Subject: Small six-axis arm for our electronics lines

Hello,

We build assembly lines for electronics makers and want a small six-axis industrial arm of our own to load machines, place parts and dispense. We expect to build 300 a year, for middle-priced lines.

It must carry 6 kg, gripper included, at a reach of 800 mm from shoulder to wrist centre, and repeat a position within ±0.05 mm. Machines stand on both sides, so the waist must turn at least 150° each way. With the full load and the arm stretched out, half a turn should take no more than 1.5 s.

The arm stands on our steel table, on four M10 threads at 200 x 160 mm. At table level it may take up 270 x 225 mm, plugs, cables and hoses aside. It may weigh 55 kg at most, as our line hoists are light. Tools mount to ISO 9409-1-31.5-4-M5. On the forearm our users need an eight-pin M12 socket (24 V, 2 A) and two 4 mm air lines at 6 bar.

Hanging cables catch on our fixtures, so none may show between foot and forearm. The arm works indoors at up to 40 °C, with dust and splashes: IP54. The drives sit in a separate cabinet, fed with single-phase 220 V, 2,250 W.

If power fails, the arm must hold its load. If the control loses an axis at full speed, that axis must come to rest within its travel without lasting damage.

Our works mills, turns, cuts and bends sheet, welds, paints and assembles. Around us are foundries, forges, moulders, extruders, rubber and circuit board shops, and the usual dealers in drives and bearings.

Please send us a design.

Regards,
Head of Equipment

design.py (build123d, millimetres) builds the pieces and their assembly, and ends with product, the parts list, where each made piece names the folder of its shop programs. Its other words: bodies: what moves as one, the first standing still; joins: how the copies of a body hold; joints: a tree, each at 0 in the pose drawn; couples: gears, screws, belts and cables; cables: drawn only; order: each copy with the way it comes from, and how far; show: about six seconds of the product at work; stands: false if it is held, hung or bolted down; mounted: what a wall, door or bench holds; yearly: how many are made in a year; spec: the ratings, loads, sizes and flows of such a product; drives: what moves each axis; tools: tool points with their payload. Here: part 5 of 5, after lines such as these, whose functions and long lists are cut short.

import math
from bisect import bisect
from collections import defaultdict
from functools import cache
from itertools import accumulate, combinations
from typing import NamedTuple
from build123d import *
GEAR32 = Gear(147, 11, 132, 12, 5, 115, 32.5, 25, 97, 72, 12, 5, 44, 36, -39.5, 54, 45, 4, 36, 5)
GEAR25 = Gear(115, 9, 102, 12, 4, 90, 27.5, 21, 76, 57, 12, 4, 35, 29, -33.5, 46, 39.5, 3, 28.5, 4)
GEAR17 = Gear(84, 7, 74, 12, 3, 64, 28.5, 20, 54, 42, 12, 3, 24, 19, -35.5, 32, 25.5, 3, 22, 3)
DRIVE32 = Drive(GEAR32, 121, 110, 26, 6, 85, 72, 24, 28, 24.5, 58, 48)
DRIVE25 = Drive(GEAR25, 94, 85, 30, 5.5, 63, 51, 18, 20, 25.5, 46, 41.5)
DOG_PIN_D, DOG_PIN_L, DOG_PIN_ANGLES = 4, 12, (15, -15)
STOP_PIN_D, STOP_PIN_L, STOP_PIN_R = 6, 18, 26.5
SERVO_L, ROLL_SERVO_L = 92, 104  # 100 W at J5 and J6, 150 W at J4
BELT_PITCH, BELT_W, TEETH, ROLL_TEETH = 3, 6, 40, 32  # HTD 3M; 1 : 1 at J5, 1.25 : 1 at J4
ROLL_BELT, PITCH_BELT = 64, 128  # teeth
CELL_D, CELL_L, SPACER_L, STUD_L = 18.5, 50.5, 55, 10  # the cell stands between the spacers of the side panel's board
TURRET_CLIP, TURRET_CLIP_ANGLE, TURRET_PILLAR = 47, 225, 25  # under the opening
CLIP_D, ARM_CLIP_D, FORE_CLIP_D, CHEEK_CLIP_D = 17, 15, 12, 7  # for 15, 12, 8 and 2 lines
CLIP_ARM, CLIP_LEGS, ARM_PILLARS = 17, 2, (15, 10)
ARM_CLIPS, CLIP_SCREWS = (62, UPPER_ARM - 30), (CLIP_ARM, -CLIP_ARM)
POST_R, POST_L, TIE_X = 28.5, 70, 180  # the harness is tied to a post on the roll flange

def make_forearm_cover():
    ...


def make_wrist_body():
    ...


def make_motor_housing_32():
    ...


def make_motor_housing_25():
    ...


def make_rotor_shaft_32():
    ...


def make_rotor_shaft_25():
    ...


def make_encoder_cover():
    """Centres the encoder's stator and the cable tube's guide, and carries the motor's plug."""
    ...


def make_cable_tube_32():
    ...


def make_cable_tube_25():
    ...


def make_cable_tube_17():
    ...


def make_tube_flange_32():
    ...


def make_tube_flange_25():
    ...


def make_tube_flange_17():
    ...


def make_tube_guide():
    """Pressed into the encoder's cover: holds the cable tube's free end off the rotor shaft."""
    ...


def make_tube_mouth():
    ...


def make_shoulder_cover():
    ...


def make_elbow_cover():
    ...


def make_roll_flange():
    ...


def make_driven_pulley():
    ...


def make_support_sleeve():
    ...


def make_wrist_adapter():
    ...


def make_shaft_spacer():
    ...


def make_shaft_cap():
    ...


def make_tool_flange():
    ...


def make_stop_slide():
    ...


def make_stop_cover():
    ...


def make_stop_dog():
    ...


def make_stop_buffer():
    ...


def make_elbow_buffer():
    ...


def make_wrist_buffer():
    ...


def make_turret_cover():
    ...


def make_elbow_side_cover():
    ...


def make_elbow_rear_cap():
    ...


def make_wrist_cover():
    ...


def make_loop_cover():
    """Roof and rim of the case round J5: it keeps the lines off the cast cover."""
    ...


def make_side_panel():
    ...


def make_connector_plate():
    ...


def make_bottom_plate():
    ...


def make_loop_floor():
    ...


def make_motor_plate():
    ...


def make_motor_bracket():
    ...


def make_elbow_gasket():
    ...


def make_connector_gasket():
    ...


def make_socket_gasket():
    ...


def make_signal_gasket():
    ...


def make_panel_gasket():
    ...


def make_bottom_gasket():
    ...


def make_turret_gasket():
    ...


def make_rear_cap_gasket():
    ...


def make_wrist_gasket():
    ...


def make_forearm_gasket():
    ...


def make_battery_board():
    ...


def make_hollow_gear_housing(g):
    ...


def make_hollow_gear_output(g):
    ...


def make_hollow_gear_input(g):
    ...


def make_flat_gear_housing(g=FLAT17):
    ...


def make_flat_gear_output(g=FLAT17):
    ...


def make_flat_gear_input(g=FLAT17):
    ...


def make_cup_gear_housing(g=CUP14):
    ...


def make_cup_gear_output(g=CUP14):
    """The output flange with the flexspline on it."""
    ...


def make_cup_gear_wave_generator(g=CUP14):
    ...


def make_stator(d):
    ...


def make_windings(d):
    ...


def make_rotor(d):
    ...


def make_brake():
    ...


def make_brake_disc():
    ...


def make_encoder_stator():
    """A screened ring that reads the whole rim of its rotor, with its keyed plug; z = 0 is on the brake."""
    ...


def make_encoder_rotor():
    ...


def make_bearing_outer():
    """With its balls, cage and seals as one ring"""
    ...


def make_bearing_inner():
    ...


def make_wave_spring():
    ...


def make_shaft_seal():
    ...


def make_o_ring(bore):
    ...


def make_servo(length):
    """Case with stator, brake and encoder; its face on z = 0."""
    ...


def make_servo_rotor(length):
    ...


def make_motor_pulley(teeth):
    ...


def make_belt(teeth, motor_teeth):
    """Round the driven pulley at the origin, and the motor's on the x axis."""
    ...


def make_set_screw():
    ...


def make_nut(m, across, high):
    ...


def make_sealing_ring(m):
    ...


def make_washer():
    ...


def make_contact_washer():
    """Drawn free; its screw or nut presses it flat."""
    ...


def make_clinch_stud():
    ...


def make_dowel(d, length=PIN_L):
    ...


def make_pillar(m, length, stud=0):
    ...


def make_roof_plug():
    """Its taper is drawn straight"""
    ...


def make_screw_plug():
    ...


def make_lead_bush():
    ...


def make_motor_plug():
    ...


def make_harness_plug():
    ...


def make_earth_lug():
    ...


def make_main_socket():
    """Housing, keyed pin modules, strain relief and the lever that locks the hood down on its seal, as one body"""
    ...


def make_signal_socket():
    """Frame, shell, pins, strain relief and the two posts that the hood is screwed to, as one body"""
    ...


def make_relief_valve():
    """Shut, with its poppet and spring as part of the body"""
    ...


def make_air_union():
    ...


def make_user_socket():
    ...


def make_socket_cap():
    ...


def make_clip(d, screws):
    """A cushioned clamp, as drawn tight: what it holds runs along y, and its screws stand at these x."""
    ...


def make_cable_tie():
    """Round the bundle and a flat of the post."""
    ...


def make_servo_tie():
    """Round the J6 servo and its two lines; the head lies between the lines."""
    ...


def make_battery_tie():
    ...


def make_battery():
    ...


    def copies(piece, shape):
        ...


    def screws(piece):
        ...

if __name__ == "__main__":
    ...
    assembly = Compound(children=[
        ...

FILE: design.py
        *copies("Forearm cover", make_forearm_cover()),  # Forearm cover
        *copies("Wrist body", make_wrist_body()),  # Wrist body
        *copies("Shoulder cover", make_shoulder_cover()),  # Shoulder cover
        *copies("Elbow cover", make_elbow_cover()),  # Elbow cover
        *copies("Elbow side cover", make_elbow_side_cover()),  # Elbow side cover
        *copies("Turret cover", make_turret_cover()),  # Turret cover
        *copies("Elbow rear cap", make_elbow_rear_cap()),  # Elbow rear cap
        *copies("Wrist cover", make_wrist_cover()),  # Wrist cover
        *copies("Side panel", make_side_panel()),  # Side panel
        *copies("Roll flange", make_roll_flange()),  # Roll flange
        *copies("Wrist adapter", make_wrist_adapter()),  # Wrist adapter
        *copies("Motor housing 32", make_motor_housing_32()),  # Motor housing 32
        *copies("Motor housing 25", make_motor_housing_25()),  # Motor housing 25
        *copies("Driven pulley", make_driven_pulley()),  # Driven pulley
        *copies("Rotor shaft 32", make_rotor_shaft_32()),  # Rotor shaft 32
        *copies("Rotor shaft 25", make_rotor_shaft_25()),  # Rotor shaft 25
        *copies("Support sleeve", make_support_sleeve()),  # Support sleeve
        *copies("Tool flange", make_tool_flange()),  # Tool flange
        *copies("Shaft spacer", make_shaft_spacer()),  # Shaft spacer
        *copies("Shaft cap", make_shaft_cap()),  # Shaft cap
        *copies("Stop slide", make_stop_slide()),  # Stop slide
        *copies("Stop dog", make_stop_dog()),  # Stop dog
        *copies("Stop cover", make_stop_cover()),  # Stop cover
        *copies("Stop buffer", make_stop_buffer()),  # Stop buffer
        *copies("Elbow buffer", make_elbow_buffer()),  # Elbow buffer
        *copies("Wrist buffer", make_wrist_buffer()),  # Wrist buffer
        *copies("Encoder cover", make_encoder_cover()),  # Encoder cover
        *copies("Tube flange 32", make_tube_flange_32()),  # Tube flange 32
        *copies("Tube flange 25", make_tube_flange_25()),  # Tube flange 25
        *copies("Tube flange 17", make_tube_flange_17()),  # Tube flange 17
        *copies("Cable tube 32", make_cable_tube_32()),  # Cable tube 32
        *copies("Cable tube 25", make_cable_tube_25()),  # Cable tube 25
        *copies("Cable tube 17", make_cable_tube_17()),  # Cable tube 17
        *copies("Tube mouth", make_tube_mouth()),  # Tube mouth
        *copies("Tube guide", make_tube_guide()),  # Tube guide
        *copies("Loop floor", make_loop_floor()),  # Loop floor
        *copies("Loop cover", make_loop_cover()),  # Loop cover
        *copies("Connector plate", make_connector_plate()),  # Connector plate
        *copies("Bottom plate", make_bottom_plate()),  # Bottom plate
        *copies("Motor plate", make_motor_plate()),  # Motor plate
        *copies("Motor bracket", make_motor_bracket()),  # Motor bracket
        *copies("Connector gasket", make_connector_gasket()),  # Connector gasket
        *copies("Socket gasket", make_socket_gasket()),  # Socket gasket
        *copies("Signal gasket", make_signal_gasket()),  # Signal gasket
        *copies("Panel gasket", make_panel_gasket()),  # Panel gasket
        *copies("Bottom gasket", make_bottom_gasket()),  # Bottom gasket
        *copies("Turret gasket", make_turret_gasket()),  # Turret gasket
        *copies("Elbow gasket", make_elbow_gasket()),  # Elbow gasket
        *copies("Rear cap gasket", make_rear_cap_gasket()),  # Rear cap gasket
        *copies("Wrist gasket", make_wrist_gasket()),  # Wrist gasket
        *copies("Forearm gasket", make_forearm_gasket()),  # Forearm gasket
        *copies("Battery board", make_battery_board()),  # Battery board
        *copies("J1 reducer housing", make_hollow_gear_housing(GEAR32)),  # J1 reducer housing
        *copies("J1 reducer output", make_hollow_gear_output(GEAR32)),  # J1 reducer output
        *copies("J1 reducer input", make_hollow_gear_input(GEAR32)),  # J1 reducer input
        *copies("J2 reducer housing", make_hollow_gear_housing(GEAR32)),  # J2 reducer housing
        *copies("J2 reducer output", make_hollow_gear_output(GEAR32)),  # J2 reducer output
        *copies("J2 reducer input", make_hollow_gear_input(GEAR32)),  # J2 reducer input
        *copies("J3 reducer housing", make_hollow_gear_housing(GEAR25)),  # J3 reducer housing
        *copies("J3 reducer output", make_hollow_gear_output(GEAR25)),  # J3 reducer output
        *copies("J3 reducer input", make_hollow_gear_input(GEAR25)),  # J3 reducer input
        *copies("J4 reducer housing", make_hollow_gear_housing(GEAR17)),  # J4 reducer housing
        *copies("J4 reducer output", make_hollow_gear_output(GEAR17)),  # J4 reducer output
        *copies("J4 reducer input", make_hollow_gear_input(GEAR17)),  # J4 reducer input
        *copies("J5 reducer housing", make_flat_gear_housing()),  # J5 reducer housing
        *copies("J5 reducer output", make_flat_gear_output()),  # J5 reducer output
        *copies("J5 reducer input", make_flat_gear_input()),  # J5 reducer input
        *copies("J6 reducer housing", make_cup_gear_housing()),  # J6 reducer housing
        *copies("J6 reducer output", make_cup_gear_output()),  # J6 reducer output
        *copies("J6 reducer input", make_cup_gear_wave_generator()),  # J6 reducer input
        *copies("Motor stator 32", make_stator(DRIVE32)),  # Motor stator 32
        *copies("Motor windings 32", make_windings(DRIVE32)),  # Motor windings 32
        *copies("Motor rotor 32", make_rotor(DRIVE32)),  # Motor rotor 32
        *copies("Motor stator 25", make_stator(DRIVE25)),  # Motor stator 25
        *copies("Motor windings 25", make_windings(DRIVE25)),  # Motor windings 25
        *copies("Motor rotor 25", make_rotor(DRIVE25)),  # Motor rotor 25
        *copies("Brake", make_brake()),  # Brake
        *copies("Brake disc", make_brake_disc()),  # Brake disc
        *copies("Encoder stator", make_encoder_stator()),  # Encoder stator
        *copies("Encoder rotor", make_encoder_rotor()),  # Encoder rotor
        *copies("Bearing outer ring", make_bearing_outer()),  # Bearing outer ring

        *copies("Bearing inner ring", make_bearing_inner()),  # Bearing inner ring
        *copies("Wave spring", make_wave_spring()),  # Wave spring
        *copies("Shaft seal", make_shaft_seal()),  # Shaft seal
        *copies("Servo motor", make_servo(SERVO_L)),  # Servo motor
        *copies("Servo rotor", make_servo_rotor(SERVO_L)),  # Servo rotor
        *copies("Roll servo motor", make_servo(ROLL_SERVO_L)),  # Roll servo motor
        *copies("Roll servo rotor", make_servo_rotor(ROLL_SERVO_L)),  # Roll servo rotor
        *copies("Motor pulley", make_motor_pulley(TEETH)),  # Motor pulley
        *copies("Roll pulley", make_motor_pulley(ROLL_TEETH)),  # Roll pulley
        *copies("J4 belt", make_belt(ROLL_BELT, ROLL_TEETH)),  # J4 belt
        *copies("J5 belt", make_belt(PITCH_BELT, TEETH)),  # J5 belt
        *copies("Motor plug", make_motor_plug()),  # Motor plug
        *copies("Harness plug", make_harness_plug()),  # Harness plug
        *copies("Lead bush", make_lead_bush()),  # Lead bush
        *copies("Earth lug", make_earth_lug()),  # Earth lug
        *copies("Relief valve", make_relief_valve()),  # Relief valve
        *copies("Main socket", make_main_socket()),  # Main socket
        *copies("Signal socket", make_signal_socket()),  # Signal socket
        *copies("User socket", make_user_socket()),  # User socket
        *copies("Socket cap", make_socket_cap()),  # Socket cap
        *copies("Air union", make_air_union()),  # Air union
        *copies("Screw plug", make_screw_plug()),  # Screw plug
        *copies("Roof plug", make_roof_plug()),  # Roof plug
        *copies("Pillar 10", make_pillar(4, ARM_PILLARS[1], 8)),  # Pillar 10
        *copies("Pillar 15", make_pillar(4, ARM_PILLARS[0], 8)),  # Pillar 15
        *copies("Pillar 25", make_pillar(4, TURRET_PILLAR, 8)),  # Pillar 25
        *copies("Pillar 70", make_pillar(4, POST_L, 8)),  # Pillar 70
        *copies("Spacer", make_pillar(3, SPACER_L)),  # Spacer
        *copies("Harness clip", make_clip(CLIP_D, CLIP_SCREWS)),  # Harness clip
        *copies("Arm clip", make_clip(ARM_CLIP_D, CLIP_SCREWS)),  # Arm clip
        *copies("Forearm clip", make_clip(FORE_CLIP_D, CLIP_SCREWS[:1])),  # Forearm clip
        *copies("Loop clip", make_clip(CHEEK_CLIP_D, CLIP_SCREWS[:1])),  # Loop clip
        *copies("Cable tie", make_cable_tie()),  # Cable tie
        *copies("Servo tie", make_servo_tie()),  # Servo tie
        *copies("Battery tie", make_battery_tie()),  # Battery tie
        *copies("Battery", make_battery()),  # Battery
        *copies("Set screw", make_set_screw()),  # Set screw
        *copies("Clinch stud", make_clinch_stud()),  # Clinch stud
        *copies("Nut M4", make_nut(4, 7, 3.2)),  # Nut M4
        *copies("Washer M4", make_washer()),  # Washer M4
        *copies("Contact washer", make_contact_washer()),  # Contact washer
        *copies("Sealing ring 3", make_sealing_ring(3)),  # Sealing ring 3
        *copies("Sealing ring 4", make_sealing_ring(4)),  # Sealing ring 4
        *copies("Sealing ring 10", make_sealing_ring(10)),  # Sealing ring 10
        *copies("Sealing ring 16", make_sealing_ring(16)),  # Sealing ring 16
        *copies("Dowel 3", make_dowel(3)),  # Dowel 3
        *copies("Dowel 4", make_dowel(4)),  # Dowel 4
        *copies("Dowel 5", make_dowel(5)),  # Dowel 5
        *copies("Stop pin", make_dowel(STOP_PIN_D, STOP_PIN_L)),  # Stop pin
        *copies("Dog pin", make_dowel(DOG_PIN_D, DOG_PIN_L)),  # Dog pin
        *copies("O-ring 115", make_o_ring(115)),  # O-ring 115
        *copies("O-ring 90", make_o_ring(90)),  # O-ring 90
        *copies("O-ring 54", make_o_ring(54)),  # O-ring 54
        *copies("O-ring 162", make_o_ring(162)),  # O-ring 162
        *copies("O-ring 102", make_o_ring(102)),  # O-ring 102
        *screws("Screw M3x6"),  # Screw M3x6
        *screws("Screw M3x8"),  # Screw M3x8
        *screws("Screw M3x10"),  # Screw M3x10
        *screws("Screw M3x12"),  # Screw M3x12
        *screws("Screw M3x16"),  # Screw M3x16
        *screws("Screw M3x25"),  # Screw M3x25
        *screws("Screw M3x30"),  # Screw M3x30
        *screws("Screw M4x8"),  # Screw M4x8
        *screws("Screw M4x10"),  # Screw M4x10
        *screws("Screw M4x12"),  # Screw M4x12
        *screws("Screw M4x25"),  # Screw M4x25
        *screws("Screw M4x30"),  # Screw M4x30
        *screws("Screw M5x20"),  # Screw M5x20
        *screws("Screw M5x30"),  # Screw M5x30
        *screws("Anchor bolt M10x35"),  # Anchor bolt M10x35
        *screws("Bright screw M3x8"),  # Bright screw M3x8
        *screws("Bright screw M3x10"),  # Bright screw M3x10
        *screws("Bright screw M4x8"),  # Bright screw M4x8
        *screws("Bright screw M4x10"),  # Bright screw M4x10
        *screws("Countersunk screw M3x8"),  # Countersunk screw M3x8
        *screws("Countersunk screw M3x10"),  # Countersunk screw M3x10
        *screws("Button screw M4x10"),  # Button screw M4x10
        *screws("Button screw M4x12"),  # Button screw M4x12
        *screws("Painted button screw M3x8"),  # Painted button screw M3x8
        *screws("Painted screw M3x25"),  # Painted screw M3x25
        *screws("Painted screw M4x25"),  # Painted screw M4x25
    ])
